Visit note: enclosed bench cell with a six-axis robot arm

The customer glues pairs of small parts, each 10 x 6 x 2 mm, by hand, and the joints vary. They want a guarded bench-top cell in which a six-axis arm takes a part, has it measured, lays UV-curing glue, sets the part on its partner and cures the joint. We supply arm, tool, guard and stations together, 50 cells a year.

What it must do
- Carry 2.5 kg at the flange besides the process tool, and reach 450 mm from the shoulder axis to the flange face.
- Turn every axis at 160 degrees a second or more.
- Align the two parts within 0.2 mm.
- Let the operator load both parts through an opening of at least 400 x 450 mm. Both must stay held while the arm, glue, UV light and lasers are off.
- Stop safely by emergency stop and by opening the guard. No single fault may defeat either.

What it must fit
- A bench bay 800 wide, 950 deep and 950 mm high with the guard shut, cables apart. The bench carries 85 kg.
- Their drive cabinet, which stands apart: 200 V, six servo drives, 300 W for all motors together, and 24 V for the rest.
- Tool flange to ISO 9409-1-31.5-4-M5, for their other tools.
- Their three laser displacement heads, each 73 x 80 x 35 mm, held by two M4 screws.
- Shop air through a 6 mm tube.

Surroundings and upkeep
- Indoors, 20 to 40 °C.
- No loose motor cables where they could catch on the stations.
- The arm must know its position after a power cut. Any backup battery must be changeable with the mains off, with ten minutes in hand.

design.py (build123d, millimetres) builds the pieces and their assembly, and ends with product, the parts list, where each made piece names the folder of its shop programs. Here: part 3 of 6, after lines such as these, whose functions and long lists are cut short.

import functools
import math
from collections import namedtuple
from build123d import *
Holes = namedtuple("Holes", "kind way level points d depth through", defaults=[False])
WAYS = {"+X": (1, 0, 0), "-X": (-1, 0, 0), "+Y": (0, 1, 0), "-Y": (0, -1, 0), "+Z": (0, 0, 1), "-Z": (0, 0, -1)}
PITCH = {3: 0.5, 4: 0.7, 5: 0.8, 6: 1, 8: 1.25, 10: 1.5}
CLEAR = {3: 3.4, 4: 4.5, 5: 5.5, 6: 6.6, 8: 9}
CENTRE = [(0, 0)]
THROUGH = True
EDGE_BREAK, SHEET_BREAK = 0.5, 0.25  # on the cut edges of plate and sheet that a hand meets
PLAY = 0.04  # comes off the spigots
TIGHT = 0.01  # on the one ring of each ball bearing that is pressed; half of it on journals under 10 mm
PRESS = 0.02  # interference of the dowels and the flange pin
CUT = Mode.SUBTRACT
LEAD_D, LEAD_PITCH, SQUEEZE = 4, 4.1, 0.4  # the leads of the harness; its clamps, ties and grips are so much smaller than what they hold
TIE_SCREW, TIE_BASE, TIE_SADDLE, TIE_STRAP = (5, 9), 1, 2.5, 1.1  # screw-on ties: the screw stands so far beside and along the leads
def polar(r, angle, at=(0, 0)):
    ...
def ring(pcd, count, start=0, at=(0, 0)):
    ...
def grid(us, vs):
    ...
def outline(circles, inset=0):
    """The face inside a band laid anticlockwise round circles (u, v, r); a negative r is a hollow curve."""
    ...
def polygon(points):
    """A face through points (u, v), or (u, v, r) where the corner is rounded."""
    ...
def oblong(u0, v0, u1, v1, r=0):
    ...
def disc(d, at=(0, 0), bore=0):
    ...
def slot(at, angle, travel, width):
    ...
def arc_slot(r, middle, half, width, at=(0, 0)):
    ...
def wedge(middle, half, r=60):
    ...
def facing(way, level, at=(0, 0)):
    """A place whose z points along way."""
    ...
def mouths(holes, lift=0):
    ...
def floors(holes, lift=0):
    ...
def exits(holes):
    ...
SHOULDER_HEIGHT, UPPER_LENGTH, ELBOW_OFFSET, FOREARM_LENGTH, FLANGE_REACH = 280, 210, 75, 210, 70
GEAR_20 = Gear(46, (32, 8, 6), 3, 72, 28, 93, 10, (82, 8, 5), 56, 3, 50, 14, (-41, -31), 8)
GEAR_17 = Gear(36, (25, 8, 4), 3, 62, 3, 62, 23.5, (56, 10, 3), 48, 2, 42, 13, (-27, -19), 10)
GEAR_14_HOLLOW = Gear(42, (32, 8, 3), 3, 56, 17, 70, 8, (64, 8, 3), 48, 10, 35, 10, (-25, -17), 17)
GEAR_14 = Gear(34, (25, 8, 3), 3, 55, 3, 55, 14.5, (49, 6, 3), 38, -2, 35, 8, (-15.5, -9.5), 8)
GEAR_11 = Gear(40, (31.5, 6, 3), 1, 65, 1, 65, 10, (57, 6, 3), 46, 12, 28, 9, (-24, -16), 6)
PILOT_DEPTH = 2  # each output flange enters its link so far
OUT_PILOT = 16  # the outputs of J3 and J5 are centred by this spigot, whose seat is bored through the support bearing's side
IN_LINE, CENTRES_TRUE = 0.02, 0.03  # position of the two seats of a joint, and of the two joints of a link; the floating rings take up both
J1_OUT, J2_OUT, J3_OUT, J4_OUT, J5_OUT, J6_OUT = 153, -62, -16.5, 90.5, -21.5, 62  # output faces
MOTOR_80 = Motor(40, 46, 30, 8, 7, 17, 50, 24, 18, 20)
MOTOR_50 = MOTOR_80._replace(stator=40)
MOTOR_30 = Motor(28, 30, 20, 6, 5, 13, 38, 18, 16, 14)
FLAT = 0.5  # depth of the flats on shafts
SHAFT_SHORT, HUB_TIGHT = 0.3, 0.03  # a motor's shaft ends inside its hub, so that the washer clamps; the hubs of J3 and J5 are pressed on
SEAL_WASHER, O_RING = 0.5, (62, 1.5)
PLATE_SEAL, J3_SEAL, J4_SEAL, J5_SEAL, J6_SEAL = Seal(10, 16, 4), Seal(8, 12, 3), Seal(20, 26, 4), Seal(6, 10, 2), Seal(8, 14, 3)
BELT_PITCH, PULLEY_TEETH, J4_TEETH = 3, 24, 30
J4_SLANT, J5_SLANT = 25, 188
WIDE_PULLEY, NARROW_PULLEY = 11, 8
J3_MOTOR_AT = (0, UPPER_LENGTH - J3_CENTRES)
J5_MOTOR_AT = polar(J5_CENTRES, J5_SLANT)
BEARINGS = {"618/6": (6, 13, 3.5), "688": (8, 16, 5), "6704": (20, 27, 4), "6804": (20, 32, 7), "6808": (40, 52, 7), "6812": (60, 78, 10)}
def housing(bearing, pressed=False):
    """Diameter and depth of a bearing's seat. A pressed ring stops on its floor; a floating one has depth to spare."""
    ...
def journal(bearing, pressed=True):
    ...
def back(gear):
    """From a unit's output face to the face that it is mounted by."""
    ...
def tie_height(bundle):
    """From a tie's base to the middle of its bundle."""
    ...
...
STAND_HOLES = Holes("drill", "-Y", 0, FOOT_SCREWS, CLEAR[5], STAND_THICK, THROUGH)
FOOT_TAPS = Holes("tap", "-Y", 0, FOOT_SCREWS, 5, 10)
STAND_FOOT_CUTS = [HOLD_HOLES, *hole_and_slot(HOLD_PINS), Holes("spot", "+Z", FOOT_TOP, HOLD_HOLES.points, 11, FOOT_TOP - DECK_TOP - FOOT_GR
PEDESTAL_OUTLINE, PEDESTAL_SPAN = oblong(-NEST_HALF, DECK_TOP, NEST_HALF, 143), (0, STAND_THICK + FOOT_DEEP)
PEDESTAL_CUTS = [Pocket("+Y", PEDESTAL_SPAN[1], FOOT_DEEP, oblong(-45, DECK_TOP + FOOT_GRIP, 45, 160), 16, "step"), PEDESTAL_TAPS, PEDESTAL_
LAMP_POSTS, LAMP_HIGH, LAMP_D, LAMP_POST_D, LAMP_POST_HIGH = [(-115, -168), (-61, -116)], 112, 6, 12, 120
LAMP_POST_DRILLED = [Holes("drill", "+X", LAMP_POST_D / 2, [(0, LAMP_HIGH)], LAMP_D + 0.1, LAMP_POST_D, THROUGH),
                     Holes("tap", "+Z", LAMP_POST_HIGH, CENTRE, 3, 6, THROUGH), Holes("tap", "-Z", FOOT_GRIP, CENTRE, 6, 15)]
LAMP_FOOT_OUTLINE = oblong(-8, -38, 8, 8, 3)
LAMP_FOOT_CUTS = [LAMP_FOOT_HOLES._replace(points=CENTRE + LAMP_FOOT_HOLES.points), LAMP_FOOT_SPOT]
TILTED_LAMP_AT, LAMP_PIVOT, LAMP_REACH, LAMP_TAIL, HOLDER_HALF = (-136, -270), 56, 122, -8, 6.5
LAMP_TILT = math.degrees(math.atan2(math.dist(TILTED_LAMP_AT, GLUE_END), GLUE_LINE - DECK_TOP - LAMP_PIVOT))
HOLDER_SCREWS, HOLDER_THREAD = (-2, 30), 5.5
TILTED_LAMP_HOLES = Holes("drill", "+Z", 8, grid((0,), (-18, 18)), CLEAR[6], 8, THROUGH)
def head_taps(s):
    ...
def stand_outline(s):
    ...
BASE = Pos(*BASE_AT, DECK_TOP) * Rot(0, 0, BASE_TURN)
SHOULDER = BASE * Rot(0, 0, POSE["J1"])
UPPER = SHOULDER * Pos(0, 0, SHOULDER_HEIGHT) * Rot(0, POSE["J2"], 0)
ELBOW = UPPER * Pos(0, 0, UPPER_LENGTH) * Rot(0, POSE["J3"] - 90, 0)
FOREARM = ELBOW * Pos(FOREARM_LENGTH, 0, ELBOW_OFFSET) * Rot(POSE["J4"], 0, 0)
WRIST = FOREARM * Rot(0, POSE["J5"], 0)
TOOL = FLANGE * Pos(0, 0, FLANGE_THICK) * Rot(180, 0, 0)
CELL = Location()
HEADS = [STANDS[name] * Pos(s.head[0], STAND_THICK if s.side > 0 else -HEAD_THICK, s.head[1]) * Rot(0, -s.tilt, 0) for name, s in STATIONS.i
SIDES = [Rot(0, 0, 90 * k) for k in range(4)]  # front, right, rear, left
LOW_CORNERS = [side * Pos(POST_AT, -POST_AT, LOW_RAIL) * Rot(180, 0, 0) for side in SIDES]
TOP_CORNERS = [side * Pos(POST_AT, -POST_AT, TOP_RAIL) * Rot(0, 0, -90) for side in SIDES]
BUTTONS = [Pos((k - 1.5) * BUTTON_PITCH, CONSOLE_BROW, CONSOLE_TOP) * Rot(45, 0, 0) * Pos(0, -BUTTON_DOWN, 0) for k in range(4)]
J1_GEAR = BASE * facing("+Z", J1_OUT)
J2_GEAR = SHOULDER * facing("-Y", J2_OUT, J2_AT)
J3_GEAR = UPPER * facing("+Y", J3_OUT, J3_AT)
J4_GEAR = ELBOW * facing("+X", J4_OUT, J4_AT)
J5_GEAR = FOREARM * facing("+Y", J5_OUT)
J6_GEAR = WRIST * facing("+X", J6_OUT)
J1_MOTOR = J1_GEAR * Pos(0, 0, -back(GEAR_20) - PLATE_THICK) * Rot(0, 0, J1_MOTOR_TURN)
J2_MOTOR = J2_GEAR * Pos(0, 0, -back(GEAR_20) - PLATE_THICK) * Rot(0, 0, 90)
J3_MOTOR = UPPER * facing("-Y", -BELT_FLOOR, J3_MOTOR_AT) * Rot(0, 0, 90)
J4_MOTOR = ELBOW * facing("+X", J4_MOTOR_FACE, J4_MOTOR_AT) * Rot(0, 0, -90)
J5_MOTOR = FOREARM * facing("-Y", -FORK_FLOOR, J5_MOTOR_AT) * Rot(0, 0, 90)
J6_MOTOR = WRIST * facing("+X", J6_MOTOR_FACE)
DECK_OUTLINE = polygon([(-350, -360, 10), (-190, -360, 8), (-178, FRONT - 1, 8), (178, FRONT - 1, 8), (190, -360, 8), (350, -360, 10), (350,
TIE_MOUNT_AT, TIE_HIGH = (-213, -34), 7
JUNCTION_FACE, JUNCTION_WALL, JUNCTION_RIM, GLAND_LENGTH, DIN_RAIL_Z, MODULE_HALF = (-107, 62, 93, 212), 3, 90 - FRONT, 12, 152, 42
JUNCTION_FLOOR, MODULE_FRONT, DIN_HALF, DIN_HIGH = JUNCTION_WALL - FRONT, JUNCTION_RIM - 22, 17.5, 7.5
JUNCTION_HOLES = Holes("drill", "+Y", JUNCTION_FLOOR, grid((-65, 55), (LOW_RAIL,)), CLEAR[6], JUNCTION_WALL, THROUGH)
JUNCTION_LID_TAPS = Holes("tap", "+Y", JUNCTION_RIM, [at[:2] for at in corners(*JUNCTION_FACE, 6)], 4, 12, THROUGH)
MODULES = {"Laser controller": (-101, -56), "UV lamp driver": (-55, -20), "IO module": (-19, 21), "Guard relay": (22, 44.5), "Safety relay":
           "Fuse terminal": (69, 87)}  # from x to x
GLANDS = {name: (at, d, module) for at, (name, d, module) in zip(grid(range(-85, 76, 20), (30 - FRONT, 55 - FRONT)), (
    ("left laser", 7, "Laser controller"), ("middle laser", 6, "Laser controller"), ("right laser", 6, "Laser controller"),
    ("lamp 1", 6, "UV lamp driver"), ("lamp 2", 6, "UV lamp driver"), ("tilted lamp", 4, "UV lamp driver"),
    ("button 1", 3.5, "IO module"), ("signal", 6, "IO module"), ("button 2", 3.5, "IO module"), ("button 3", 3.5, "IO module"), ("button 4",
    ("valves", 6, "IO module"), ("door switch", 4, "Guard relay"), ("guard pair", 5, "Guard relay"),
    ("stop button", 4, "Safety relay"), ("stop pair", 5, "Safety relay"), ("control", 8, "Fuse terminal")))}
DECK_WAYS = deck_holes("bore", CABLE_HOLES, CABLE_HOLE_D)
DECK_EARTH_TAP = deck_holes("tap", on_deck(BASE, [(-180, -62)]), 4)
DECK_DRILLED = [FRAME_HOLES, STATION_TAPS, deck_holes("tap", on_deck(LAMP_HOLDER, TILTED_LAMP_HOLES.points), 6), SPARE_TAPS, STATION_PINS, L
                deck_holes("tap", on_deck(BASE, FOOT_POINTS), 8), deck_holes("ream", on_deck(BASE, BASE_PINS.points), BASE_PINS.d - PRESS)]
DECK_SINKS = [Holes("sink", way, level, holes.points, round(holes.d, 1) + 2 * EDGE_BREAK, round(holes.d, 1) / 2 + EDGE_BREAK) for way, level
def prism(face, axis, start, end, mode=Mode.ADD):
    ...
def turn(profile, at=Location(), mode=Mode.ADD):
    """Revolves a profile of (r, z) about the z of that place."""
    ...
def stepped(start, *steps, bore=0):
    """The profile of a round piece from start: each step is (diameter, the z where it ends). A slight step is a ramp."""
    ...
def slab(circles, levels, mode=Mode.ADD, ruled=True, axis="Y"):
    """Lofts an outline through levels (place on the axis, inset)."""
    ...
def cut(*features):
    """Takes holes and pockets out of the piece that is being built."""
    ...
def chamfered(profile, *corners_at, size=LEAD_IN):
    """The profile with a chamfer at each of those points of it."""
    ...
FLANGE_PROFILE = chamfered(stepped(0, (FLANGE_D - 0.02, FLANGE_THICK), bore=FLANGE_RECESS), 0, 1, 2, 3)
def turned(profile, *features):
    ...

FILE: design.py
def make_tool_flange():
    return turned(FLANGE_PROFILE, *FLANGE_CUTS)


def motor_mount(face, motor, at, taps, angle, thick):
    """A plate that carries a belt's motor, with slots along the belt for its tension."""
    outer = taps.level - thick
    with BuildPart() as plate:
        prism(face, "Y", outer, taps.level)
        cut(Holes("drill", "-Y", outer, [at], motor.pilot + 0.3, thick, THROUGH), Holes("drill", "-Y", outer, ring(motor.pcd, 4, 45, at), CLEAR[3], thick, THROUGH))
        for screw in taps.points:
            prism(slot(screw, angle, 3, CLEAR[taps.d]), "Y", outer, taps.level, CUT)
    return plate.part


def make_j3_motor_mount():
    return motor_mount(oblong(-31.3, J3_MOTOR_AT[1] - 22, 31.3, J3_MOTOR_AT[1] + 22, 6), MOTOR_50, J3_MOTOR_AT, J3_PLATE_TAPS, 90, J3_PLATE_THICK)


def make_j5_motor_mount():
    upper, lower = J5_PLATE_TAPS.points
    face = outline([(*upper, 6), *[(*at, 5) for at in ring(MOTOR_30.pcd, 4, 45, J5_MOTOR_AT)[1:3]], (*lower, 6)])
    return motor_mount(face, MOTOR_30, J5_MOTOR_AT, J5_PLATE_TAPS, J5_SLANT, J5_PLATE_THICK)


def milled(face, axis, span, *features):
    with BuildPart() as piece:
        prism(face, axis, *span)
        cut(*features)
    return piece.part


def make_hub_grip():
    """Grips the leads, and keeps them off the motor and the hub's mouths. Drawn free: motor and hub squeeze it too."""
    band = arc_slot(HUB_LEAD_R, -90, 130, (J2_HUB_BORE - MOTOR_80.size + 1) / 2 + 0.8)
    return milled(band - arc_slot(HUB_LEAD_R, -90, HUB_LEAD_FAN, LEAD_D - SQUEEZE), "Z", (0, HUB_GRIP_THICK))


def make_j4_motor_bracket():
    return milled(BRACKET_OUTLINE, "Y", BRACKET_SPAN, *J4_BRACKET_CUTS)


def make_j5_input_plate():
    return milled(INPUT_PLATE_OUTLINE, "Y", INPUT_PLATE_SPAN, *INPUT_PLATE_CUTS)


# ================================================================ tool
ADAPTER_PROFILE = chamfered(stepped(-ADAPTER_THICK, (ADAPTER_D, 0), (FLANGE_RECESS - PLAY, ADAPTER_SPIGOT)), 1, 2, 4)


def make_tool_adapter():
    return turned(ADAPTER_PROFILE, *ADAPTER_CUTS)


def make_tool_plate():
    return milled(TOOL_OUTLINE, "Y", (-TOOL_HALF, TOOL_HALF), *TOOL_PLATE_CUTS, *TOOL_PLATE_DRILLED)


def make_valve_clamp():
    return milled(CLAMP_OUTLINE, "Z", (-CLAMP_HALF, CLAMP_HALF), *CLAMP_CUTS, *CLAMP_DRILLED)


def make_pick_tip():
    return milled(TIP_OUTLINE, "Z", (-TIP_LENGTH, 0), *TIP_CUTS)


def make_tip_guide():
    return milled(TIP_GUIDE_OUTLINE, "X", (TOOL_EDGE - TIP_GUIDE_THICK, TOOL_EDGE), Holes("drill", "+X", TOOL_EDGE, TIP_GUIDE_TAPS.points, CLEAR[3], TIP_GUIDE_THICK, THROUGH))


def make_ejector_bracket():
    return milled(EJECTOR_BRACKET, "Z", (PAD_TOP, EJECTOR_FOOT), Holes("drill", "+Z", EJECTOR_FOOT, [TOOL_SOCKET_AT, TOOL_UNION_AT], BULKHEAD_D + 0.2, BRACKET_SHEET, THROUGH),
                  Holes("drill", "+Z", EJECTOR_FOOT, BRACKET_TAPS.points + EJECTOR_TAPS.points, CLEAR[3], BRACKET_SHEET, THROUGH))


# ================================================================ cell
@functools.cache
def profile_section():
    """A 15 series section: a T-slot in each side, round a core hole."""
    mouth, lip, floor = SLOT_WIDTH / 2, SLOT_LIP - HALF, SLOT_DEPTH - HALF
    flank = [(mouth + 0.4, floor, 0.4), (10, floor - 5.5, 1), (10, lip, 0.5), (mouth, lip, 0.5), (mouth, -HALF, 1)]
    side = [(-u, v, r) for u, v, r in flank[::-1]] + flank + [(HALF, -HALF, 3)]
    return polygon([(*polar(v, 90 * k + 90, polar(u, 90 * k)), r) for k in range(4) for u, v, r in side]) - disc(CORE_HOLE)


def end_taps(length):
    return [Holes("tap", way, end * length / 2, CENTRE, 8, END_THREAD, THROUGH) for way, end in (("+Z", 1), ("-Z", -1))]

@functools.cache
def make_rail():
    return milled(profile_section(), "Z", (-RAIL_LENGTH / 2, RAIL_LENGTH / 2), *end_taps(RAIL_LENGTH))


@functools.cache
def make_post():
    return milled(profile_section(), "Z", (-POST_LENGTH / 2, POST_LENGTH / 2), *end_taps(POST_LENGTH))


CORNER_OUTLINE = oblong(-HALF, -HALF, HALF, HALF, 1)


@functools.cache
def make_corner_block():
    return milled(CORNER_OUTLINE, "Z", (-HALF, HALF), *CORNER_CUTS)


def make_deck():
    with BuildPart() as deck:
        prism(DECK_OUTLINE, "Z", DECK_UNDER, DECK_TOP)
        chamfer(deck.edges().group_by(Axis.Z)[0] + deck.edges().group_by(Axis.Z)[-1], EDGE_BREAK)
        cut(DECK_WAYS, *DECK_DRILLED, *DECK_SINKS)
    return deck.part


def pane_outline(high=POST_LENGTH, middle=MID_HEIGHT - PANE_ROOM):
    """A pane that reaches into the slots all round, notched for the corner blocks. An upright one stands on its lower gasket."""
    u, v, notch = RAIL_LENGTH / 2 + PANE_BITE - PANE_ROOM, high / 2 + PANE_BITE - PANE_ROOM, PANE_BITE + 1.2
    corner = [(u, v - notch, 0), (u - notch, v - notch, 3.5), (u - notch, v, 0)]
    return polygon([(a * p, middle + b * q, r) for a, b in ((1, 1), (-1, 1), (-1, -1), (1, -1)) for p, q, r in corner[::a * b]])


def make_front_panel():
    return milled(pane_outline() - oblong(*OPENING), "Y", (PANE_FRONT, PANE_BACK), *FRONT_PANEL_CUTS)


def make_right_panel():
    return milled(pane_outline(), "Y", (PANE_FRONT, PANE_BACK), *RIGHT_PANEL_CUTS)


def make_rear_panel():
    return milled(pane_outline() - REAR_WINDOW, "Y", (PANE_FRONT, PANE_BACK), *REAR_PANEL_CUTS)


def make_left_panel():
    return milled(pane_outline(), "Y", (PANE_FRONT, PANE_BACK))


def make_roof_panel():
    return milled(pane_outline(RAIL_LENGTH, 0), "Y", (-PANE / 2, PANE / 2))


def make_door():
    return milled(oblong(*DOOR_SIZE), "Y", (DOOR_FACE, PANE_FRONT), *DOOR_CUTS)


def make_door_stiffener():
    with BuildPart() as bar:
        Box(*STIFFENER_SIZE, STIFFENER_LENGTH)
        cut(STIFFENER_TAPS)
    return bar.part


def make_cable_plate():
    return milled(CABLE_PLATE_OUTLINE, "Y", CABLE_PLATE_SPAN, *CABLE_PLATE_CUTS)


def make_hinge_spacer():
    return milled(oblong(-HINGE_REACH, -HINGE_HALF, -9, HINGE_HALF, 2), "Y", (DOOR_FACE, PANE_FRONT),
                  Holes("drill", "-Y", DOOR_FACE, grid((-HINGE_SCREW,), (-HINGE_PITCH, HINGE_PITCH)), CLEAR[5], PANE, THROUGH))


def console_side(inset, radius):
    """Top, slope, nose and return of the console, so far inside its outer face."""
    mitre = inset * math.tan(math.radians(22.5))
    return [(CONSOLE_BACK, CONSOLE_TOP - inset), (CONSOLE_BROW + mitre, CONSOLE_TOP - inset, radius), (CONSOLE_NOSE + inset, CONSOLE_CHIN - mitre, radius),
            (CONSOLE_NOSE + inset, CONSOLE_FOOT + inset, radius), (CONSOLE_RETURN, CONSOLE_FOOT + inset)]


CONSOLE_HOLES = Holes("drill", "-Z", CONSOLE_FOOT, grid((-BLOCK_X, BLOCK_X), (BLOCK_TAPS.points[0][1],)), 5, CONSOLE_SHEET, THROUGH)
BLOCK_OUTLINE = polygon([(FRONT, CONSOLE_TOP - 1.8), *console_side(1.8, 2)[1:3], (CONSOLE_NOSE + 1.8, BLOCK_TAPS.level, 2.5),
                         (-362, BLOCK_TAPS.level), (FRONT, DECK_TOP + 4)])


def make_console():
    with BuildPart() as console:
        prism(polygon(console_side(0, 2 * CONSOLE_SHEET) + console_side(CONSOLE_SHEET, CONSOLE_SHEET)[::-1]), "X", -CONSOLE_HALF, CONSOLE_HALF)
        rim = console.faces().filter_by(Axis.X) + console.faces().filter_by(Axis.Y).sort_by(Axis.Y)[-2:]
        chamfer(list(dict.fromkeys(rim.edges())), SHEET_BREAK)
        with Locations(*BUTTONS):
            Cylinder((BUTTON_D + 0.3) / 2, 4 * CONSOLE_SHEET, mode=CUT)  # IEC 60947-5-1, 22 mm
        cut(CONSOLE_HOLES)
    return console.part


def make_console_block():
    return milled(BLOCK_OUTLINE, "X", (-BLOCK_THICK / 2, BLOCK_THICK / 2), BLOCK_SPOT, *BLOCK_DRILLED)


def laser_stand(s):
    return milled(stand_outline(s), "Y", (0, STAND_THICK), head_taps(s), STAND_HOLES)


def make_left_stand():
    return laser_stand(STATIONS["left"])


def make_middle_stand():
    return laser_stand(STATIONS["middle"])


def make_right_stand():
    return laser_stand(STATIONS["right"])


@functools.cache
def make_stand_foot():
    return milled(FOOT_BLOCK, "Z", (DECK_TOP, FOOT_TOP), *STAND_FOOT_CUTS, FOOT_TAPS)


def make_nest_pedestal():
    return milled(PEDESTAL_OUTLINE, "Y", PEDESTAL_SPAN, *PEDESTAL_CUTS)


def make_nest():
    return milled(NEST_OUTLINE, "Y", (-STAND_THICK, 0), *NEST_CUTS, *NEST_DRILLED)


def make_lamp_post():
    return milled(disc(LAMP_POST_D), "Z", (FOOT_GRIP, LAMP_POST_HIGH), *LAMP_POST_DRILLED)


def make_lamp_foot():
    return milled(LAMP_FOOT_OUTLINE, "Z", (0, FOOT_GRIP), *LAMP_FOOT_CUTS)


# ================================================================ bought: fasteners
def hexagon(across):
    return polygon(ring(across / math.cos(math.radians(30)), 6))


def shank(m, length):
    return [(0, -length), (0.38 * m, -length), (m / 2, 0.12 * m - length)]


@functools.cache
def cap_screw(m, length):
    head, key = {3: (5.5, 2.5), 4: (7, 3), 5: (8.5, 4), 6: (10, 5), 8: (13, 6)}[m]
    with BuildPart() as screw:
        turn(shank(m, length) + [(m / 2, 0), (head / 2, 0), (head / 2, 0.9 * m), (0.45 * head, m), (0, m)])
        prism(hexagon(key), "Z", 0.45 * m, m, CUT)
    return screw.part


@functools.cache
def button_screw(m, length):
    head, key = {3: (5.7, 2), 4: (7.6, 2.5), 5: (9.5, 3), 8: (14, 5)}[m]
    with BuildPart() as screw:
        turn(shank(m, length) + [(m / 2, 0), (head / 2, 0), (head / 2, 0.08 * m), (0.35 * head, 0.55 * m, 0.45 * m), (0, 0.55 * m)])
        prism(hexagon(key), "Z", 0.22 * m, m, CUT)
    return screw.part


@functools.cache
def sunk_screw(m, length):
    with BuildPart() as screw:
        turn(shank(m, length) + [(m / 2, -0.62 * m), (1.12 * m, 0), (0, 0)])
        prism(hexagon(0.6 * m), "Z", -0.44 * m, 0, CUT)
    return screw.part


@functools.cache
def set_screw(m, length):
    with BuildPart() as screw:
        turn(shank(m, length) + [(m / 2, 0), (0, 0)])
        prism(hexagon(m / 2), "Z", -1.5, 0, CUT)
    return screw.part


@functools.cache
def clinch_stud(m, length):
    return turned(chamfered(stepped(0, (m, length)), 2, size=0.12 * m))


@functools.cache
def nut(m, across, high, collar=0):
    with BuildPart() as piece:
        prism(hexagon(across), "Z", 0, high)
        if collar:
            prism(disc(across - 0.8), "Z", high, high + collar)
        prism(disc(m), "Z", 0, high + collar, CUT)
    return piece.part


@functools.cache
def washer(bore, d, thick):
    return turned(stepped(0, (d, thick), bore=bore))


@functools.cache
def dowel(d, length):
    return turned(chamfered(stepped(0, (d, length)), 1, 2, size=0.4))


def diamond_pin(d, length, shank_length):
    """A locating pin whose head is relieved along x, toward its partner."""
    with BuildPart() as pin:
        turn(chamfered(stepped(0, (d - TIGHT, length - shank_length), (d + PRESS, length)), 1, 4, size=0.4))
        prism(disc(2 * d) - polygon([(0.33 * d, 0), (0, 0.8 * d), (-0.33 * d, 0), (0, -0.8 * d)]), "Z", 0, length - shank_length, CUT)
    return pin.part


@functools.cache
def cable_clamp(wide, high):
    """A saddle over a window for cables that run along y."""
    with BuildPart() as clamp:
        prism(slot((0, 0), 0, 2 * CLIP_HALF, 8), "Z", 0, CLIP_THICK)
        for by, mode in ((CLIP_THICK, Mode.ADD), (0, CUT)):
            prism(polygon([(wide / 2 + by, 0), (wide / 2 + by, high + by, 2 + by), (-wide / 2 - by, high + by, 2 + by), (-wide / 2 - by, 0)]), "Y", -4, 4, mode)
        cut(Holes("drill", "+Z", CLIP_THICK, grid((-CLIP_HALF, CLIP_HALF), (0,)), CLEAR[3], CLIP_THICK, THROUGH))
    return clamp.part


@functools.cache
def screw_tie(bundle):
    """A screw-on saddle, with its tie pulled tight round a bundle that runs along y."""
    middle, bore = (0, tie_height(bundle)), bundle - SQUEEZE
    with BuildPart() as tie:
        prism(oblong(-4, -4, TIE_SCREW[0] + 3, TIE_SCREW[1] + 3.5, 2), "Z", 0, TIE_BASE)
        prism(oblong(-3, 0, 3, TIE_SADDLE + 1), "Y", -3, 3)
        prism(disc(bore + 2 * TIE_STRAP, middle), "Y", -3, 3)
        prism(disc(bore, middle), "Y", -3, 3, CUT)
        cut(Holes("drill", "+Z", TIE_BASE, [TIE_SCREW], CLEAR[3], TIE_BASE, THROUGH))
    return tie.part


@functools.cache
def hub_liner():
    r, bore, length = HUB_BORE / 2 + PLAY, HUB_BORE / 2 - 2.5, 17.5  # in J5 it ends clear of the wrist's stop lug
    return turned([(bore, 2, 3), (bore, -length, 1.8), (r - 0.5, -length), (r, 1 - length), (r, 0), (r + 2.5, 0), (r + 2.5, 2, 1.5)])


def wrist_tie():
    """Round the J6 brake and the two leads that lie on it."""
    r = (MOTOR_30.size - 1) / 2
    held = [(0, 0, r), *[(WRIST_TIE_AT[1], side * LEAD_PITCH / 2, (LEAD_D - SQUEEZE) / 2) for side in (-1, 1)]]
    with BuildPart() as tie:
        prism(outline(held, -TIE_STRAP) - outline(held), "Z", -1.25, 1.25)
        prism(oblong(-2.5, r + 0.5, 2.5, r + 4, 1), "Z", -2, 2)
    return tie.part


@functools.cache
def slot_nut(m):
    with BuildPart() as piece:
        prism(oblong(-8, -11, 8, 11, 2), "Z", -4, 0)
        prism(oblong(-3.9, -11, 3.9, 11), "Z", 0, NUT_COLLAR)
        prism(disc(m), "Z", -4, NUT_COLLAR, CUT)
    return piece.part


TAG_THICK, TAG_MOUTH = 0.8, (7, 0, 8)


@functools.cache
def ring_terminal():
    with BuildPart() as tag:
        prism(outline([(0, 0, 4), (*TAG_MOUTH[:2], 2.3)]) - disc(4.3), "Z", 0, TAG_THICK)
        prism(disc(4, TAG_MOUTH[:2]), "Z", 0, TAG_MOUTH[2])
    return tag.part


# ================================================================ bought: bearings, reducers, motors and belts
@functools.cache
def bearing_ring(name, inner):
    bore, outside, width = BEARINGS[name]
    split_d = bore + 0.32 * (outside - bore)
    if inner:
        return turned(stepped(0, (split_d, width), bore=bore))
    seal, race = split_d / 2 + 0.03, outside / 2 - 0.16 * (outside - bore)
    return turned([(race, 0), (outside / 2, 0), (outside / 2, width), (race, width), (race, width - 0.3), (seal, width - 0.3), (seal, 0.3), (race, 0.3)])


def roller_track(g, more=0):
    """The square section of the crossed rollers, standing on a corner."""
    size, z = min((g.floor - g.proud - 2) / 2, 2) + more, -(g.floor + g.proud + 1) / 2
    return ring(2 * size, 4, at=(g.out_d / 2, z))


def seal_track(g, squeeze=0):
    return stepped(-g.proud - 1, (g.out_d + 5, -g.proud), bore=g.out_d - 2 * squeeze)


def case_taps(g):
    """Tapped holes in the mounting face: between the through holes of a flange, or on their own in a flat unit."""
    pcd, count, m = g.bolts
    return Holes("tap", "-Z", -back(g), ring(pcd, count, 180 / count * (g is GEAR_20)), m, min(g.thick, 10), THROUGH)


def output_taps(g):
    pcd, count, m = g.out_bolts
    return Holes("tap", "+Z", 0, FLANGE_SPOTS.points if g is GEAR_11 else ring(pcd, count), m, min(g.floor - 1, 10), THROUGH)


@functools.cache
def circular_spline(g):
    """The unit's case: the rigid toothed ring, and the outer race of the output bearing."""
    pcd, count, m = g.bolts
    teeth, race, end = g.cup_d / 2 + 0.05, g.out_d / 2 + 0.05, -back(g) - g.spigot
    body = [(g.body_d / 2, -g.proud), (g.body_d / 2, -g.front)] * (g.body_d < g.flange_d)
    spigot = (g.spigot_d - PLAY * (g.spigot > 0)) / 2
    rim, step = (g.flange_d - PLAY) / 2, -g.floor + (0.3 if teeth + 2 > race else -0.3)
    with BuildPart() as case:
        turn([(race, -g.proud), *body, (rim, -g.front), (rim, -back(g)), (spigot, -back(g)), (spigot, end), (teeth, end),
              (teeth, g.wave[1]), (teeth + 2, g.wave[1]), (teeth + 2, step), (race, step)])
        turn(roller_track(g), mode=CUT)
        turn(seal_track(g), mode=CUT)
        if g is GEAR_14_HOLLOW:  # rear wall with the seats of the input bearing and its seal
            front = end + BEARINGS["6804"][2]
            turn(stepped(J4_REAR_SEAL, (g.cup_d + 3, front)))
            turn(stepped(J4_REAR_SEAL, (J4_SEAL.d, end), (housing("6804")[0], front)), mode=CUT)
        if g in (GEAR_20, GEAR_17, GEAR_14):
            cut(case_taps(g))
        if g not in (GEAR_17, GEAR_14):
            cut(Holes("drill", "+Z", -g.front, ring(pcd, count), CLEAR[m], g.thick, THROUGH))
        if g is GEAR_11:  # notches for the screws' heads
            for k, at in enumerate(ring(pcd + 8, count)):
                prism(slot(at, 360 * k / count, 8, 6.5), "Z", -g.front - 4, -g.front, CUT)
            cut(J6_ZERO_HOLE)
    return case.part


@functools.cache
def flexspline(g):
    """The output flange with its thin cup."""
    r, cup = (g.out_d - PLAY) / 2, g.cup_d / 2
    with BuildPart() as output:
        turn([(0, 0), (r - 0.3, 0), (r, -0.3), (r, -g.floor), (cup, -g.floor), (cup, g.wave[0]), (cup - 0.5, g.wave[0]),
              (cup - 0.5, -g.floor - 0.5), (10, -g.floor - 0.5), (10, -g.floor), (0, -g.floor)])
        turn(roller_track(g, 0.03), mode=CUT)
        cut(output_taps(g))
        if g in (GEAR_17, GEAR_14):  # spigot, and the seat of the input shaft's inner bearing
            turn(chamfered(stepped(0, (OUT_PILOT - TIGHT, 3)), 2, size=0.3))
            bearing = "688" if g is GEAR_17 else "618/6"
            _, outside, width = BEARINGS[bearing]
            turn(stepped(-g.floor, (housing(bearing)[0], width - g.floor), (outside - 3, width + 0.6 - g.floor)), mode=CUT)
        if g is GEAR_14_HOLLOW:
            seat, deep = housing("6704")
            turn(stepped(-g.floor - 1, (seat, deep - g.floor), (J4_SEAL.d, 0)), mode=CUT)
        if g is GEAR_11:
            turn(stepped(0, (FLANGE_RECESS - PLAY, PILOT_DEPTH)))
            cut(J6_DOWEL_HOLE)
    return output.part


@functools.cache
def crossed_rollers(g):
    return turned(roller_track(g))


@functools.cache
def output_seal(g):
    return turned(seal_track(g, 0.4))


@functools.cache
def wave_generator(g):
    """The oval hub in its thin ball bearing, drawn round."""
    (start, end), r, hub = g.wave, g.cup_d / 2 - 0.55, g.bore / 2 + 2.5
    with BuildPart() as wave:
        turn([(0, start), (hub, start), (hub, start + 1.5), (r, start + 1.5), (r, end), (r - 1, end), (r - 1, end - 1.5), (r - 3.5, end - 1.5), (r - 3.5, end), (0, end)])
        if g is GEAR_14_HOLLOW:
            tail, d = J4_MOTOR_FACE + MOTOR_30.shoulder - J4_OUT, journal("6804")
            turn(stepped(tail, (d, J4_REAR_BEARING + BEARINGS["6804"][2]), (2 * hub, -g.floor), (d, J4_FRONT_SEAL)))
            prism(disc(g.bore), "Z", tail, 0, CUT)
            prism(oblong(d / 2 - FLAT, -d, d, d), "Z", tail, tail + NARROW_PULLEY, CUT)
        else:
            prism(disc(g.bore) - oblong(g.bore / 2 - FLAT, -9, 9, 9), "Z", start, end, CUT)
    return wave.part


def motor_taps(m):
    return Holes("tap", "+Z", 0, ring(m.pcd, 4, 45), 3, 5.5, THROUGH)


def shaft_tap(m):
    return Holes("tap", "+Z", m.reach - SHAFT_SHORT, CENTRE, 3, 7, THROUGH)


@functools.cache
def stator(m, seal=None):
    """Flange, frame and winding, with the rotor's two bearings in its ends."""
    half, gap, bearing = m.size / 2, m.rotor_d / 2 + 0.4, m.shaft / 2 + 1.03
    with BuildPart() as frame:
        prism(oblong(-half, -half, half, half) & disc(m.pcd + 6), "Z", -5.5, 0)
        turn(stepped(-m.stator, (m.size - 1, -8), (m.size - 3, -5.5), (m.pilot - PLAY, 2)))
        turn(stepped(-m.stator, (2 * bearing, 6 - m.stator), (2 * gap, -8), (2 * bearing, 2)), mode=CUT)
        cut(motor_taps(m))
        if seal:
            cut(Holes("bore", "+Z", 2, CENTRE, seal.d, seal.width))
    return frame.part


@functools.cache
def rotor(m):
    """Shaft, magnets, brake disc and the encoder's code disc."""
    d, brake, code = m.shaft + 2, -m.stator - 4, -m.stator - m.brake - 6
    with BuildPart() as shaft:
        turn(stepped(code, (m.size - 12, code + 1), (d, brake - 2), (m.size - 9, brake), (d, 6.05 - m.stator), (m.rotor_d, -8.05), (d, m.shoulder), (m.shaft, m.reach - SHAFT_SHORT)))
        prism(oblong(m.shaft / 2 - FLAT, -9, 9, 9), "Z", m.shoulder, m.reach, CUT)
        cut(shaft_tap(m))
    return shaft.part


@functools.cache
def brake(m):
    with BuildPart() as coil:
        turn(stepped(-m.stator - m.brake, (m.size - 1, -m.stator), bore=m.shaft + 4))
        prism(disc(m.size - 7), "Z", -m.stator - 6.3, -m.stator - 3.7, CUT)
    return coil.part


def plug_at(m):
    """The middle of the keyed socket that takes the leads of motor, brake and encoder."""
    return Vector(m.size / 2 + 2, 0, 7 - m.stator - m.brake - m.encoder)


@functools.cache
def encoder(m):
    top, plug = -m.stator - m.brake, plug_at(m)
    with BuildPart() as case:
        turn(chamfered(stepped(top - m.encoder, (m.size - 2, top)), 1, size=1.5))
        prism(polygon([(10, -5), (plug.X + 2.3, -5), (plug.X + 2.3, 3.5), (plug.X + 1, 5), (10, 5)]), "Z", plug.Z - 5, plug.Z + 5)
        prism(disc(m.size - 6), "Z", top - m.encoder + 6, top, CUT)
    return case.part


def pulley_radius(teeth):
    return teeth * BELT_PITCH / (2 * math.pi) - 0.38


def pulley_tap(teeth, bore, width):
    return Holes("tap", "+X", pulley_radius(teeth), [(0, width / 2)], 3, pulley_radius(teeth) - bore / 2 + FLAT, THROUGH)


@functools.cache
def pulley(teeth, bore, width, flanged=True):
    r = pulley_radius(teeth)
    with BuildPart() as wheel:
        with BuildSketch():
            Circle(r)
            with PolarLocations(r - 0.2, teeth):
                Circle(0.9, mode=CUT)
        extrude(amount=width)
        if flanged:
            for z in (0, width - 0.8):
                prism(disc(2 * r + 4), "Z", z, z + 0.8)
        cut(Holes("drill", "+Z", width, CENTRE, bore, width, THROUGH), pulley_tap(teeth, bore, width))
    return wheel.part


def on_flat(bore, width, length):
    """Where a pulley's set screw stands when its tip bears on the shaft's flat."""
    return facing("+X", bore / 2 - FLAT + length, (0, width / 2))


def belt(teeth, centres, angle, width):
    wheels = [(0, 0, pulley_radius(teeth)), (*polar(centres, angle), pulley_radius(PULLEY_TEETH))]
    return milled(outline(wheels, -1.3) - outline(wheels), "Z", (1, width - 1))


@functools.cache
def shaft_seal(seal):
    """Open toward +z, where the grease is. Drawn free: its lip is a little smaller than the shaft."""
    r, rim, wide, high = seal.shaft / 2, seal.d / 2 + PLAY, (seal.d - seal.shaft) / 2, seal.width
    return turned([(r + 0.4, 0), (rim, 0), (rim, high), (rim - wide / 3, high), (rim - wide / 3, 0.3 * high), (r + 0.4 * wide, 0.3 * high),
                   (r + 0.4 * wide, 0.9 * high), (r + 0.3, 0.9 * high), (r - 0.1 * wide, 0.75 * high), (r + 0.4, 0.3 * high)])


@functools.cache
def o_ring():
    with BuildPart() as seal:
        Torus(sum(O_RING) / 2, O_RING[1] / 2)
    return seal.part


# ================================================================ bought: connectors, tool and stations
def main_socket():
    return turned(chamfered(stepped(-22, (30, -12), (MAIN_SOCKET_D, 0), (44, 4), (38, 10), (45, 26), (36, 44), (22, 56)), 8, 9, 11, 13, size=1))


def signal_socket():
    return turned(stepped(-14, (SIGNAL_SOCKET_D, 0), (20, 3), (15, 13)))


def air_inlet():
    return turned(stepped(-14, (AIR_INLET_D, 0), (16, 4), (10, 12), bore=4))


def tool_socket():
    """IEC 61076-2-104, M8."""
    low, top = SOCKET_ENDS
    with BuildPart() as socket:
        turn(stepped(low, (BULKHEAD_D, top + 5)))
        prism(hexagon(10), "Z", 0, top)
    return socket.part


def tool_lead_plug():
    """Its coupling nut screws on to the socket."""
    reach, _, high = PLUG_OUTLET
    with BuildPart() as plug:
        turn(chamfered(stepped(SOCKET_ENDS[1], (10, 9), (9.2, PLUG_TOP)), 4, size=1))
        prism(disc(6, (0, high)), "X", 1, reach)
        prism(disc(BULKHEAD_D), "Z", SOCKET_ENDS[1], SOCKET_ENDS[1] + 5, CUT)
    return plug.part


def air_union():
    low, top = UNION_ENDS
    with BuildPart() as union:
        turn(stepped(low, (BULKHEAD_D, top)))
        prism(hexagon(10), "Z", 0, 3)
        turn(stepped(low, (4, -2), (3, 0), (4, top)), mode=CUT)
    return union.part


def air_fitting():
    with BuildPart() as fitting:
        turn(stepped(-4, (5, 0), (8, 13), (9, 14.5)))
        prism(hexagon(8.2), "Z", 0, 4)
        turn(stepped(-4, (2.5, 4), (4, 14.5)), mode=CUT)
    return fitting.part


def pick_stem():
    with BuildPart() as stem:
        prism(disc(STEM_TAP.d), "Z", 0, STEM_THREAD)
        prism(hexagon(8), "Z", -STEM_HEX, 0)
        prism(disc(STEM_ROD + PLAY), "Z", -STEM_HEX, STEM_THREAD, CUT)
    return stem.part


def pick_plunger():
    """The hollow rod of the stem: its head stops it outward, its shoulder inward."""
    with BuildPart() as rod:
        turn(stepped(-STEM_LENGTH - STEM_STUD, (5, -STEM_LENGTH), (4.4, -STEM_HEX - STEM_STROKE), (STEM_ROD, STEM_THREAD), (4.4, STEM_THREAD + 1.5), bore=1.5))
        prism(hexagon(7) - disc(STEM_ROD), "Z", -STEM_LENGTH, STEM_COLLAR - STEM_LENGTH)
    return rod.part


def dispense_valve():
    return turned(chamfered(stepped(-29, (VALVE_D, 54), (VALVE_D - 2, 55), (VALVE_D + 3, 62)), 1, 6, size=1))


def valve_nozzle():
    """The needle in its sleeve, under the block that clamps it to the valve."""
    with BuildPart() as nozzle:
        turn([(0, -88), (0.6, -88), (1.8, -77), (4, -76), (4.8, -36), (0, -36)])
        prism(oblong(-8, -6, 17, 6, 2), "Z", -37, -29)
        turn(stepped(0, (4, 1.2)), facing("-Y", -6, (12, -33)))  # the head of its screw
    return nozzle.part


def valve_drive():
    """The valve's gear block, with its small motor and plug."""
    with BuildPart() as drive:
        prism(oblong(0, -9, 29, 9, 2) - disc(VALVE_D) - oblong(-1, -10, 5, 10), "Z", 9, 37)
        turn([(0, 37), (5, 37), (5, 55), (6, 55), (6, 71), (4, 73), (2.5, 100), (0, 100)], Pos(21, 0, 0))
        cut(Holes("spot", "-Y", -9, [(20, 20)], 3, 1.5))  # the motor's set screw
    return drive.part


def syringe():
    return turned([(0, 62), (6, 62), (8.5, 66), (8.5, 107), (7.5, 107), (7.5, 67), (0, 65)])


def syringe_cap():
    with BuildPart() as cap:
        prism(oblong(-11, -13, 11, 13, 6), "Z", 107, 117)
        turn(stepped(117, (13, 125), (7, 130)))
    return cap.part


def ejector():
    """Vacuum ejector with its solenoid valve, silencer and push-in fitting; its foot is the manifold that feeds the syringe's valve."""
    top = EJECTOR_FOOT + EJECTOR_HIGH
    with BuildPart() as unit:
        prism(polygon([(-120, EJECTOR_FOOT), (-95, EJECTOR_FOOT), (-95, MANIFOLD_TOP), (-109, MANIFOLD_TOP), (-109, top, 2), (-120, top, 2)]), "Y", 1, 19)
        turn([(0, 0), (3, 0), (3, 5), (4, 5), (4, 20), (2, 31), (0, 31)], facing("-Y", 1, (-114, 71)))
        turn(stepped(0, (8, 6), (9, 7.5)), facing("+Y", 19, VACUUM_PORT))
        cut(EJECTOR_INLET)
        cut(Holes("drill", "+Z", MANIFOLD_TOP, EJECTOR_TAPS.points, CLEAR[3], MANIFOLD_TOP - EJECTOR_FOOT, THROUGH))
    return unit.part


def syringe_valve():
    """Low-pressure regulator and 3/2 solenoid valve: the syringe has air only while the auger turns, and is vented without power."""
    with BuildPart() as unit:
        prism(polygon([(-108.7, MANIFOLD_TOP), (-95, MANIFOLD_TOP), (-95, SYRINGE_VALVE_TOP, 1.5), (-108.7, SYRINGE_VALVE_TOP)]), "Y", 1, 19)
        turn(stepped(0, (8, 6), (9, 7.5)), facing("+Y", 19, SYRINGE_PORT))
        turn(stepped(0, (7, 2)), facing("+X", -95, (10, 57)))  # the regulator's screw
        cut(Holes("drill", "+Z", SYRINGE_VALVE_TOP, EJECTOR_TAPS.points, CLEAR[3], SYRINGE_VALVE_TOP - MANIFOLD_TOP, THROUGH))
    return unit.part


def hose_tie():
    """Round two lines that run along z."""
    with BuildPart() as tie:
        prism(slot((0, 0), 0, LEAD_PITCH, LEAD_D + 2) - slot((0, 0), 0, LEAD_PITCH, LEAD_D), "Z", -1.5, 1.5)
        prism(oblong(4.5, -2.5, 9, 2.5, 1), "Z", -2.5, 2.5)
    return tie.part


@functools.cache
def laser_head():
    with BuildPart() as head:
        prism(polygon([(0, 0, 2), (62, 0, 2), (59, 34, 3), (73, 55, 3), (46, 75, 6), (19, 77, 6), (0, 64, 3)]), "Y", 0, HEAD_THICK)
        chamfer(head.edges().group_by(Axis.Y)[0] + head.edges().group_by(Axis.Y)[-1], 1.2)
        prism(oblong(-1, -1, HEAD_THICK + 1, 80) - oblong(0.6, 0.6, HEAD_THICK - 0.6, 75.5, 2), "X", 21, 22, CUT)  # seam of the rear cover
        turn(stepped(60, (11, 74), (8, 80)), Pos(7, HEAD_THICK / 2, 0))  # cable outlet
        for (x, z), tilt, half, lens in (((60.6, 16), 85, 11, 10), ((66, 44.5), 124, 9, 16)):  # the windows of sender and receiver, each with its lens
            window = Pos(x, HEAD_THICK / 2, z) * Rot(0, tilt, 0)
            extrude(window * Pos(0, 0, -0.8) * oblong(-half, -12, half, 12, 2), 2, mode=CUT)
            turn([(0, 0), (0, -1), (lens / 4, -1, lens / 2), (lens / 2, -2), (lens / 2, 0)], window, CUT)
        cut(Holes("drill", "-Y", 0, HEAD_SCREWS, CLEAR[4], HEAD_THICK, THROUGH))
    return head.part


@functools.cache
def uv_lamp():
    return turned(stepped(-32, (LAMP_D + 1.5, -14), (LAMP_D, 7), (4, 10)))


TILTED_LAMP = Pos(0, 0, LAMP_PIVOT) * Rot(0, LAMP_TILT, 0)
HOLDER_SEATS = [TILTED_LAMP * facing("-X", -HOLDER_HALF, (0, z)) for z in HOLDER_SCREWS]


def tilted_lamp():
    """Foot, post, clamp and lamp are drawn as one body, aimed at the glue line, without the holder's pivot and lock"""
    with BuildPart() as lamp:
        prism(outline([(*at, 8) for at in TILTED_LAMP_HOLES.points]), "Z", 0, TILTED_LAMP_HOLES.level)
        prism(disc(12), "Z", 0, LAMP_PIVOT)
        extrude(TILTED_LAMP * Pos(0, 0, LAMP_TAIL) * oblong(-HOLDER_HALF, -HOLDER_HALF, HOLDER_HALF, HOLDER_HALF, 2), 50)
        turn(stepped(LAMP_TAIL, (7.5, LAMP_REACH - 12), (6, LAMP_REACH)), TILTED_LAMP)
        for seat in HOLDER_SEATS:
            turn(stepped(-HOLDER_THREAD, (3, 0)), seat, CUT)
        cut(TILTED_LAMP_HOLES)
    return lamp.part


# ================================================================ bought: fittings of the cell
@functools.cache
def levelling_foot():
    with BuildPart() as foot:
        turn([(0, FOOT_PAD), (25.5, FOOT_PAD), (25.5, 6.5, 1.5), (10, 9), (7, 12), (5, 12), (5, DECK_TOP - 1), (0, DECK_TOP - 1)])
        prism(hexagon(14), "Z", 12, 21)
    return foot.part


@functools.cache
def corner_cap():
    return turned([(0, 0), (8.5, 0), (8.5, -5), (CORNER_BORE / 2 - 0.5, -5), (CORNER_BORE / 2 + PLAY, -4), (CORNER_BORE / 2 + PLAY, 0), (13.7, 0), (13.7, 0.8), (8, 2.5, 15), (0, 2.5)])

def flush_plug():
    r = SCREW_WAY.d / 2 + PLAY
    return turned([(0, 0), (0, -1.5), (r - 1.5, -1.5), (r - 1.5, -WALL), (r - 0.5, -WALL), (r, 1 - WALL), (r, 0)])


@functools.cache
def gasket(length):
    """Drawn free: the pane squeezes each lip by 0.3."""
    floor = HALF - SLOT_DEPTH
    return milled(oblong(floor, -SLOT_WIDTH / 2, HALF, SLOT_WIDTH / 2) - oblong(HALF - PANE_BITE, 0.3 - PANE / 2, PROFILE, PANE / 2 - 0.3), "Z", (-length / 2, length / 2))


@functools.cache
def grommet(hole, thick, wall):
    return turned(stepped(0, (hole + wall / 4, thick), (hole + 3 * wall, thick + wall), bore=hole - 2 * wall))


@functools.cache
def hinge_leaf(side):
    """About the pin. The frame's leaf (side -1) has the outer knuckles and the pin, the door's the middle one."""
    under, knuckle = DOOR_FACE - HINGE_AT[1], 4.8
    with BuildPart() as leaf:
        prism(oblong(min(0, side * HINGE_REACH), -HINGE_HALF, max(0, side * HINGE_REACH), HINGE_HALF, 2), "Y", under - LEAF, under)
        prism(disc(2 * knuckle), "Z", -HINGE_HALF, HINGE_HALF)
        for span in [(-10.05, 10.05)] if side < 0 else [(-HINGE_HALF, -10), (10, HINGE_HALF)]:
            prism(disc(2 * knuckle + 1), "Z", *span, CUT)
        prism(disc(4 if side < 0 else 4.1), "Z", -HINGE_HALF, HINGE_HALF, Mode.ADD if side < 0 else CUT)
        for z in (-HINGE_PITCH, HINGE_PITCH):
            turn([(0, 0), (5.6, 0), (2.75, -2.85), (2.75, -LEAF), (0, -LEAF)], facing("-Y", under - LEAF, (side * HINGE_SCREW, z)), CUT)
    return leaf.part


def behind(holes, level, way="-Y"):
    """The tapped holes of a part that is screwed on through a pane."""
    return Holes("tap", way, level, holes.points, math.floor(holes.d), 8, THROUGH)


def sensor_block(holes, level):
    (x, low), (_, high) = holes.points
    return milled(oblong(x - 8, low - 8, x + 8, high + 8, 2), "Y", (level, PANE_BACK + 14), behind(holes, level))


def cable_saddle():
    (left, z), (right, _) = SADDLE_HOLES.points
    return milled(oblong(left - 4, z - 5, right + 4, z + 5, 2), "Y", (PANE_BACK, PANE_BACK + 10), behind(SADDLE_HOLES, PANE_BACK),
                  Holes("drill", "+Z", z + 5, [((left + right) / 2, PANE_BACK + 5)], 5, 10, THROUGH))


def door_handle():
    (x, low), (_, high) = HANDLE_HOLES.points
    with BuildPart() as handle:
        with BuildLine():
            FilletPolyline((x, DOOR_FACE, low), (x, DOOR_FACE - 35, low), (x, DOOR_FACE - 35, high), (x, DOOR_FACE, high), radius=14)
        with BuildSketch(Plane(facing("-Y", DOOR_FACE, (x, low)))):
            Circle(5)
        sweep()
        cut(behind(HANDLE_HOLES, DOOR_FACE, "+Y"))
    return handle.part


def latch_body():
    with BuildPart() as body:
        turn(stepped(-14, (LATCH_D, 0), (22, PANE), bore=8.06))
        prism(disc(14.5, bore=10.4) - wedge(LATCH_TURN / 2, LATCH_TURN / 2 + LATCH_LUG), "Z", -17, -14)
    return body.part


def latch_knob():
    with BuildPart() as knob:
        turn(chamfered(stepped(-17, (10, -14), (8, PANE), (25, PANE + 12), (9, PANE + 13.5)), 6, size=2))
        prism(disc(14.5) & wedge(0, LATCH_LUG), "Z", -17, -14)
        slab([(0, 0, 7), (0, 33, 5)], [(PANE + 0.5, 2), (PANE + 1.5, 0), (PANE + 3.5, 0)], axis="Z")  # the tongue, with its lead-in
    return knob.part


@functools.cache
def push_button():
    return turned([(0, -28), (9, -28), (9, -16), (BUTTON_D / 2, -16), (BUTTON_D / 2, 0), (12.5, 0), (12.5, 1), (11, 2), (9.2, 2), (9.2, 1), (8, 1), (8, 2.2), (0, 2.2)])


def stop_button():
    return turned([(0, -40), (10, -40), (10, -16), (BUTTON_D / 2, -16), (BUTTON_D / 2, 0), (14.5, 0), (14.5, 9), (9, 9), (9, 17), (17, 19), (17, 28, 5), (0, 29)])


def valve_terminal():
    with BuildPart() as terminal:
        prism(oblong(-266, 104, -138, 150, 2), "Y", PANE_FRONT - 45, PANE_FRONT)
        for x in range(-258, -138, 16):
            prism(oblong(x - 7.5, 150, x + 7.5, 172), "Y", PANE_FRONT - 42, PANE_FRONT - 3)
            turn(stepped(172, (10, 186), (8, 194)) if x in TERMINAL_PORTS.values() else stepped(172, (10, 176)), Pos(x, PANE_FRONT - 20, 0))
        cut(behind(TERMINAL_HOLES, PANE_FRONT, "+Y"))
    return terminal.part


def air_regulator():
    x = REGULATOR_HOLES.points[0][0]
    with BuildPart() as regulator:
        prism(oblong(x - 15, 104, x + 15, 226, 2), "Y", PANE_FRONT - 36, PANE_FRONT)
        turn(stepped(226, (20, 254), (10, 270)), Pos(x, PANE_FRONT - 18, 0))  # hand shut-off valve, with the outlet's fitting on it
        turn(stepped(0, (24, 22)), facing("-Y", PANE_FRONT - 36, (x, 195)))  # adjusting knob
        turn(stepped(0, (12, 14)), facing("-Y", PANE_FRONT - 36, (x, 130)))  # inlet
        cut(behind(REGULATOR_HOLES, PANE_FRONT, "+Y"))
    return regulator.part


def cord_clamp():
    """A split frame with a clamping insert for each cable, drawn shut"""
    inner = CABLE_PLATE_SPAN[0]
    return milled(oblong(WINDOW_X - 40, ENTRY_Z - 16, WINDOW_X + 40, ENTRY_Z + 16, 4), "Y", (inner - ENTRY_THICK, inner), behind(ENTRY_HOLES, inner, "+Y"),
                  *[Holes("drill", "+Y", inner, [(WINDOW_X + x, ENTRY_Z)], d, ENTRY_THICK, THROUGH) for x, d in ENTRIES.values()])


def tie_mount():
    """A self-adhesive base with a tie round a lead that runs along x."""
    with BuildPart() as mount:
        prism(oblong(-10, -10, 10, 10, 2), "Z", 0, 3)
        prism(disc(9, (0, TIE_HIGH), 6), "X", -2, 2)
    return mount.part


def junction_box():
    x0, z0, x1, z1 = JUNCTION_FACE
    with BuildPart() as box:
        prism(oblong(*JUNCTION_FACE, 5), "Y", -FRONT, JUNCTION_RIM)
        prism(oblong(x0 + JUNCTION_WALL, z0 + JUNCTION_WALL, x1 - JUNCTION_WALL, z1 - JUNCTION_WALL, 2), "Y", JUNCTION_FLOOR, JUNCTION_RIM, CUT)
        for at in JUNCTION_LID_TAPS.points:
            prism(disc(9, at), "Y", JUNCTION_FLOOR, JUNCTION_RIM)
        prism(din_rail(), "X", x0 + 5, x1 - 5)
        for at, d, _ in GLANDS.values():
            turn(stepped(0, (16, 3), (14, GLAND_LENGTH)), facing("-Z", z0, at))
            prism(disc(d, at), "Z", z0 - GLAND_LENGTH, z0 + JUNCTION_WALL, CUT)
        cut(JUNCTION_HOLES, JUNCTION_LID_TAPS)
    return box.part


def din_rail():
    """EN 60715, 35 x 7.5, drawn solid"""
    return polygon([(JUNCTION_FLOOR + y, DIN_RAIL_Z + side * z) for side in (-1, 1) for y, z in ((DIN_HIGH, DIN_HALF), (DIN_HIGH - 1, DIN_HALF), (DIN_HIGH - 1, 13.5), (0, 13.5))[::side]])


def rail_module(name):
    """Its foot takes an EN 60715 rail; the spring clip in it is left out"""
    foot = oblong(JUNCTION_FLOOR, DIN_RAIL_Z - DIN_HALF, JUNCTION_FLOOR + DIN_HIGH, DIN_RAIL_Z + DIN_HALF)
    with BuildPart() as case:
        prism(oblong(JUNCTION_FLOOR + 4, DIN_RAIL_Z - MODULE_HALF, MODULE_FRONT, DIN_RAIL_Z + MODULE_HALF, 2) - foot, "X", *MODULES[name])
    return case.part


def junction_lid():
    return milled(oblong(*JUNCTION_FACE, 5), "Y", (JUNCTION_RIM, JUNCTION_RIM + JUNCTION_WALL),
                  Holes("drill", "-Y", JUNCTION_RIM, JUNCTION_LID_TAPS.points, CLEAR[4], JUNCTION_WALL, THROUGH))


# ================================================================ places of small parts
def behind_sheet(thick):
    return Rot(180, 0, 0) * Pos(0, 0, thick)


def cover_seats(side, seam, screws):
    return [facing("+Y" if side > 0 else "-Y", side * (seam + COVER_GRIP), at) for at in screws]


CORNER_WAYS = ("+X", "+Y", "+Z")
CAPS = [(corner, way) for corner in LOW_CORNERS for way in CORNER_WAYS[:2]] + [(corner, way) for corner in TOP_CORNERS for way in CORNER_WAYS]
LATCH = facing("-Y", PANE_FRONT, LATCH_AT)
STOP_BUTTON = SIDES[1] * facing("-Y", PANE_FRONT, STOP_BUTTON_AT)
MAIN_SOCKET, SIGNAL_SOCKET, AIR_INLET = (BASE * facing("-X", BASE_BACK - SHEET, at) for at in (MAIN_SOCKET_AT, SIGNAL_SOCKET_AT, AIR_INLET_AT))
EARTH_STUDS = [BASE * facing("+X", BASE_BACK - SHEET, EARTH_AT), BASE * facing("-X", BASE_BACK, STRAP_AT) * Rot(0, 0, 180)]
EARTH_TAGS = [*[at * Pos(0, 0, SHEET) for at in EARTH_STUDS], exits(DECK_EARTH_TAP)[0]]
HEAD_SEATS = [head * (facing("+Y", HEAD_THICK, at) if s.side > 0 else facing("-Y", 0, at)) for head, s in zip(HEADS, STATIONS.values()) for at in HEAD_SCREWS]

# ================================================================ the product's lists
AL, CAST, PROFILE_ALLOY, SHEET_ALLOY = "aluminium 6061-T6", "aluminium A356", "aluminium 6063-T6", "aluminium 5052-H32"
STEEL_SHEET, SHAFT_STEEL, STAINLESS, ACETAL = "steel DC01", "alloy steel 42CrMo4", "stainless steel 304", "acetal (POM)"
GRIP_RUBBER, LEAF_STEEL = "rubber NBR", "stainless spring steel 301"  # the rubber is 60 Shore A
WHITE, BLUE, BLACK, SILVER, SMOKED, BEIGE = "#e8e7df paint", "#1c4090 paint", "#1b1b1e anodised", "anodised aluminium", "#16161a clear smoked", "#cfc8b6 plastic"
SERVOS = {j: f"AC servo motor {j}, 200 V {watts} W, {torque} N m, 5000 rpm, with 24 V brake {holding} N m and 17-bit absolute encoder" for j, watts, torque, holding in (
    ("J1", 80, 0.255, 0.32), ("J2", 80, 0.255, 0.32), ("J3", 50, 0.16, 0.32), ("J4", 30, 0.095, 0.1), ("J5", 30, 0.095, 0.1), ("J6", 30, 0.095, 0.1))}
RATIOS = {"J1": 120, "J2": 160, "J3": 120, "J4": 80, "J5": 100, "J6": 100}
REDUCERS = {j: f"strain wave reducer, size {size}, ratio {RATIOS[j]}, with crossed roller bearing" for j, size in zip(RATIOS, (20, 20, 17, 14, 14, 11))}
# J2 lifts with 0.255 N m x 160 x 70 %. Stretched level with the full payload it needs 33 N m: a short-time duty for its 80 W motor, which then
# holds that pose with 33 / 160 = 0.21 N m at most, as the reducer's friction helps. With this cell's tool alone it needs 21 N m.
RATINGS = {"J1": (24, 72, 250), "J2": (28.6, 85, 187), "J3": (15, 44, 250), "J4": (7, 21, 300), "J5": (6.7, 19, 300), "J6": (5, 11, 300)}  # N m rated and peak, degrees a second
BELTED = ("J3", "J4", "J5")
HINGE, TURN_LATCH, DISPENSER = "butt hinge 74 x 46", "quarter-turn latch with end stops and friction spring", "auger dispense valve 24 V 3 W, with syringe and needle"
LEVELLER, SPRUNG_STEM = "levelling foot M10, 51 mm, with rubber pad", "sprung vacuum pad stem M6, stroke 3, 1.6 to 4 N"
LINKS = {"cell": CELL, "shoulder": SHOULDER, "upper arm": UPPER, "elbow": ELBOW, "forearm": FOREARM, "wrist": WRIST, "flange": TOOL}
# joint: the link that carries it, the link that it moves, a place on its axis, its direction there, its reducer and its motor
AXES = {"J1": ("cell", "shoulder", J1_GEAR, (BASE, "+Z"), J1_GEAR, J1_MOTOR), "J2": ("shoulder", "upper arm", UPPER, (UPPER, "+Y"), J2_GEAR, J2_MOTOR),
        "J3": ("upper arm", "elbow", ELBOW, (ELBOW, "+Y"), J3_GEAR, J3_MOTOR), "J4": ("elbow", "forearm", J4_GEAR, (ELBOW, "+X"), J4_GEAR, J4_MOTOR),
        "J5": ("forearm", "wrist", WRIST, (WRIST, "+Y"), J5_GEAR, J5_MOTOR), "J6": ("wrist", "flange", J6_GEAR, (WRIST, "+X"), J6_GEAR, J6_MOTOR)}
COUNTS = {
    "Levelling foot": 4, "Foot pad": 4, "Foot nut": 4, "Rail": 8, "Post": 4, "Corner block": 8, "Corner screw": 24, "Corner cap": 20, "Frame slot nut": 4,
    "Frame washer": 4, "Frame screw": 4, "Rail gasket": 12, "Post gasket": 8, "Hinge spacer": 2, "Hinge frame leaf": 2, "Hinge door leaf": 2, "Hinge screw": 4,
    "Hinge washer": 4, "Hinge nut": 4, "Door screw": 4, "Door washer": 4, "Door nut": 4, "Handle screw": 2, "Magnet screw": 2, "Switch screw": 2, "Saddle screw": 2,
    "Console slot nut": 2, "Console block": 2, "Console block screw": 2, "Console screw": 2, "Push button": 4, "Push button nut": 4, "Stand foot": 3, "Stand screw": 6,
    "Laser head": 3, "Laser head screw": 6, "Nest screw": 4, "Lamp post": 2, "UV lamp": 2, "Lamp set screw": 2, "Station screw": 12, "Grommet": 2, "Junction box screw": 2,
    "Cord clamp screw": 2, "Rear panel screw": 4, "Base pin": 2, "Base washer": 4, "Base bolt": 4, "Bottom cover screw": 4, "Connector panel screw": 4, "Earth tag": 3,
    "Earth stud": 2, "Earth washer": 2, "Earth nut": 2, "Lamp clamp screw": 2, "Skirt screw": 2,
    "Standoff": 4, "Board screw": 4, "J1 sealing washer": 4, "J1 motor screw": 4, "J1 plate screw": 2, "J1 case screw": 8, "J1 output screw": 8, "Turntable screw": 6, "Blanking screw": 2,
    "J2 sealing washer": 4, "J2 motor screw": 4, "J2 case screw": 8, "J2 output screw": 8, "Cheek screw": 6, "Harness tie": 2, "Harness tie screw": 3, "Harness clamp": 2, "Harness clamp screw": 4,
    "Left arm cover screw": 4, "Right arm cover screw": 4, "J3 motor screw": 4, "J3 mount screw": 2, "J3 case screw": 10, "J3 output screw": 8,
    "Left elbow cover screw": 3, "Right elbow cover screw": 3, "J4 motor screw": 4, "J4 bracket screw": 2, "J4 case screw": 8, "J4 output screw": 8, "Forearm cover": 2,
    "Left forearm cover screw": 3, "Right forearm cover screw": 3, "J5 motor screw": 4, "J5 mount screw": 2, "J5 case screw": 6, "J5 input plate screw": 3,
    "Support hub screw": 4, "Ejector bracket screw": 2, "Ejector screw": 2, "J5 output screw": 8, "Wrist cover screw": 3, "J6 motor screw": 4, "J6 case screw": 6,
    "Flange screw": 6, "Adapter screw": 4, "Tool plate screw": 2, "Clamp screw": 2, "Pinch screw": 2, "Hub grip": 2, "Hub liner": 2, "J6 sealing washer": 4,
    "Tool plate pin": 2, "Clamp pin": 2, "Tip guide screw": 2, "Stiffener screw": 4, "Station pin": 8, "Tilted lamp screw": 2, "Lamp foot": 2, "Lamp post screw": 2,
    "Junction slot nut": 2, "Junction lid screw": 4, "Lead saddle": 4, "Lead saddle screw": 8, "Cable plate screw": 4, "Cable plate nut": 4}


def made(folder, material, finish):
    return {"folder": folder, "material": material, "finish": finish}


def bought(name, finish=None, **more):
    return {"bought": name, **({"finish": finish} if finish else {}), **more}


def point(place, at=(0, 0, 0)):
    return [round(v, 4) for v in (place * Pos(*at)).position]


def heading(place, way):
    along = (place * Pos(*WAYS.get(way, way))).position - place.position
    return [round(v, 7) for v in along.normalized()]


def tapped(holes):
    return [{"male": False, "d": holes.d, "pitch": PITCH[holes.d], "from": point(a), "to": point(b)} for a, b in zip(mouths(holes), floors(holes))]


def stud(d, pitch, start, end):
    return {"male": True, "d": d, "pitch": pitch, "from": [0, 0, start], "to": [0, 0, end]}


def socket_thread(*size):
    return {**stud(*size), "male": False}


def copies(*names):
    """All copies of each piece named; a copy or a group stands for itself."""
    return [copy for n in names for copy in ([n] if n[0] == "@" or n.rpartition("-")[2].isdigit() else [f"{n}-{k + 1}" for k in range(COUNTS.get(n, 1))])]


def press(name, *seats):
    return [[copy, seat, "press"] for copy, seat in zip(copies(name), copies(*seats) * COUNTS.get(name, 1))]


def link_seats(face, j2_level, j3_level, size):
    """The seats of J2 and J3 in a half of the upper arm: bored in one set-up, and held to each other and to the joint face."""
    j2, j3 = [0, j2_level, 0], [0, j3_level, UPPER_LENGTH]
    return {"general": "ISO 2768-mK", "datums": [list(face), j2], "features": [{"at": j2, "size": size}, {"at": j3, "size": size, "position": CENTRES_TRUE}]}


def joint_seats(face, drive_seat, bearing_seat):
    """The seats of a joint's drive and of its support bearing: finished in one set-up, and held to each other."""
    return {"general": "ISO 2768-mK", "datums": [list(face), list(bearing_seat)], "features": [{"at": list(drive_seat), "size": "H7", "position": IN_LINE}]}


# ---------------------------------------------------------------- order of assembly
def put(names, place=None, way=None, travel=35):
    return {"put": copies(*names.split(", ")), **({"from": heading(place, way), "travel": travel} if way else {})}


def steered(names, place, *moves):
    return {**put(names), "path": [[round(v * Vector(move).length, 4) for v in heading(place, move)] for move in moves]}


def group(name, steps, place, way, travel):
    return [{"group": name, "steps": steps}, put("@" + name, place, way, travel)]


def servo(j):
    return f"{j} motor stator, {j} motor rotor, {j} brake, {j} encoder"


def reducer(j):
    return f"{j} circular spline, {j} crossed roller bearing, {j} output seal, {j} flexspline"
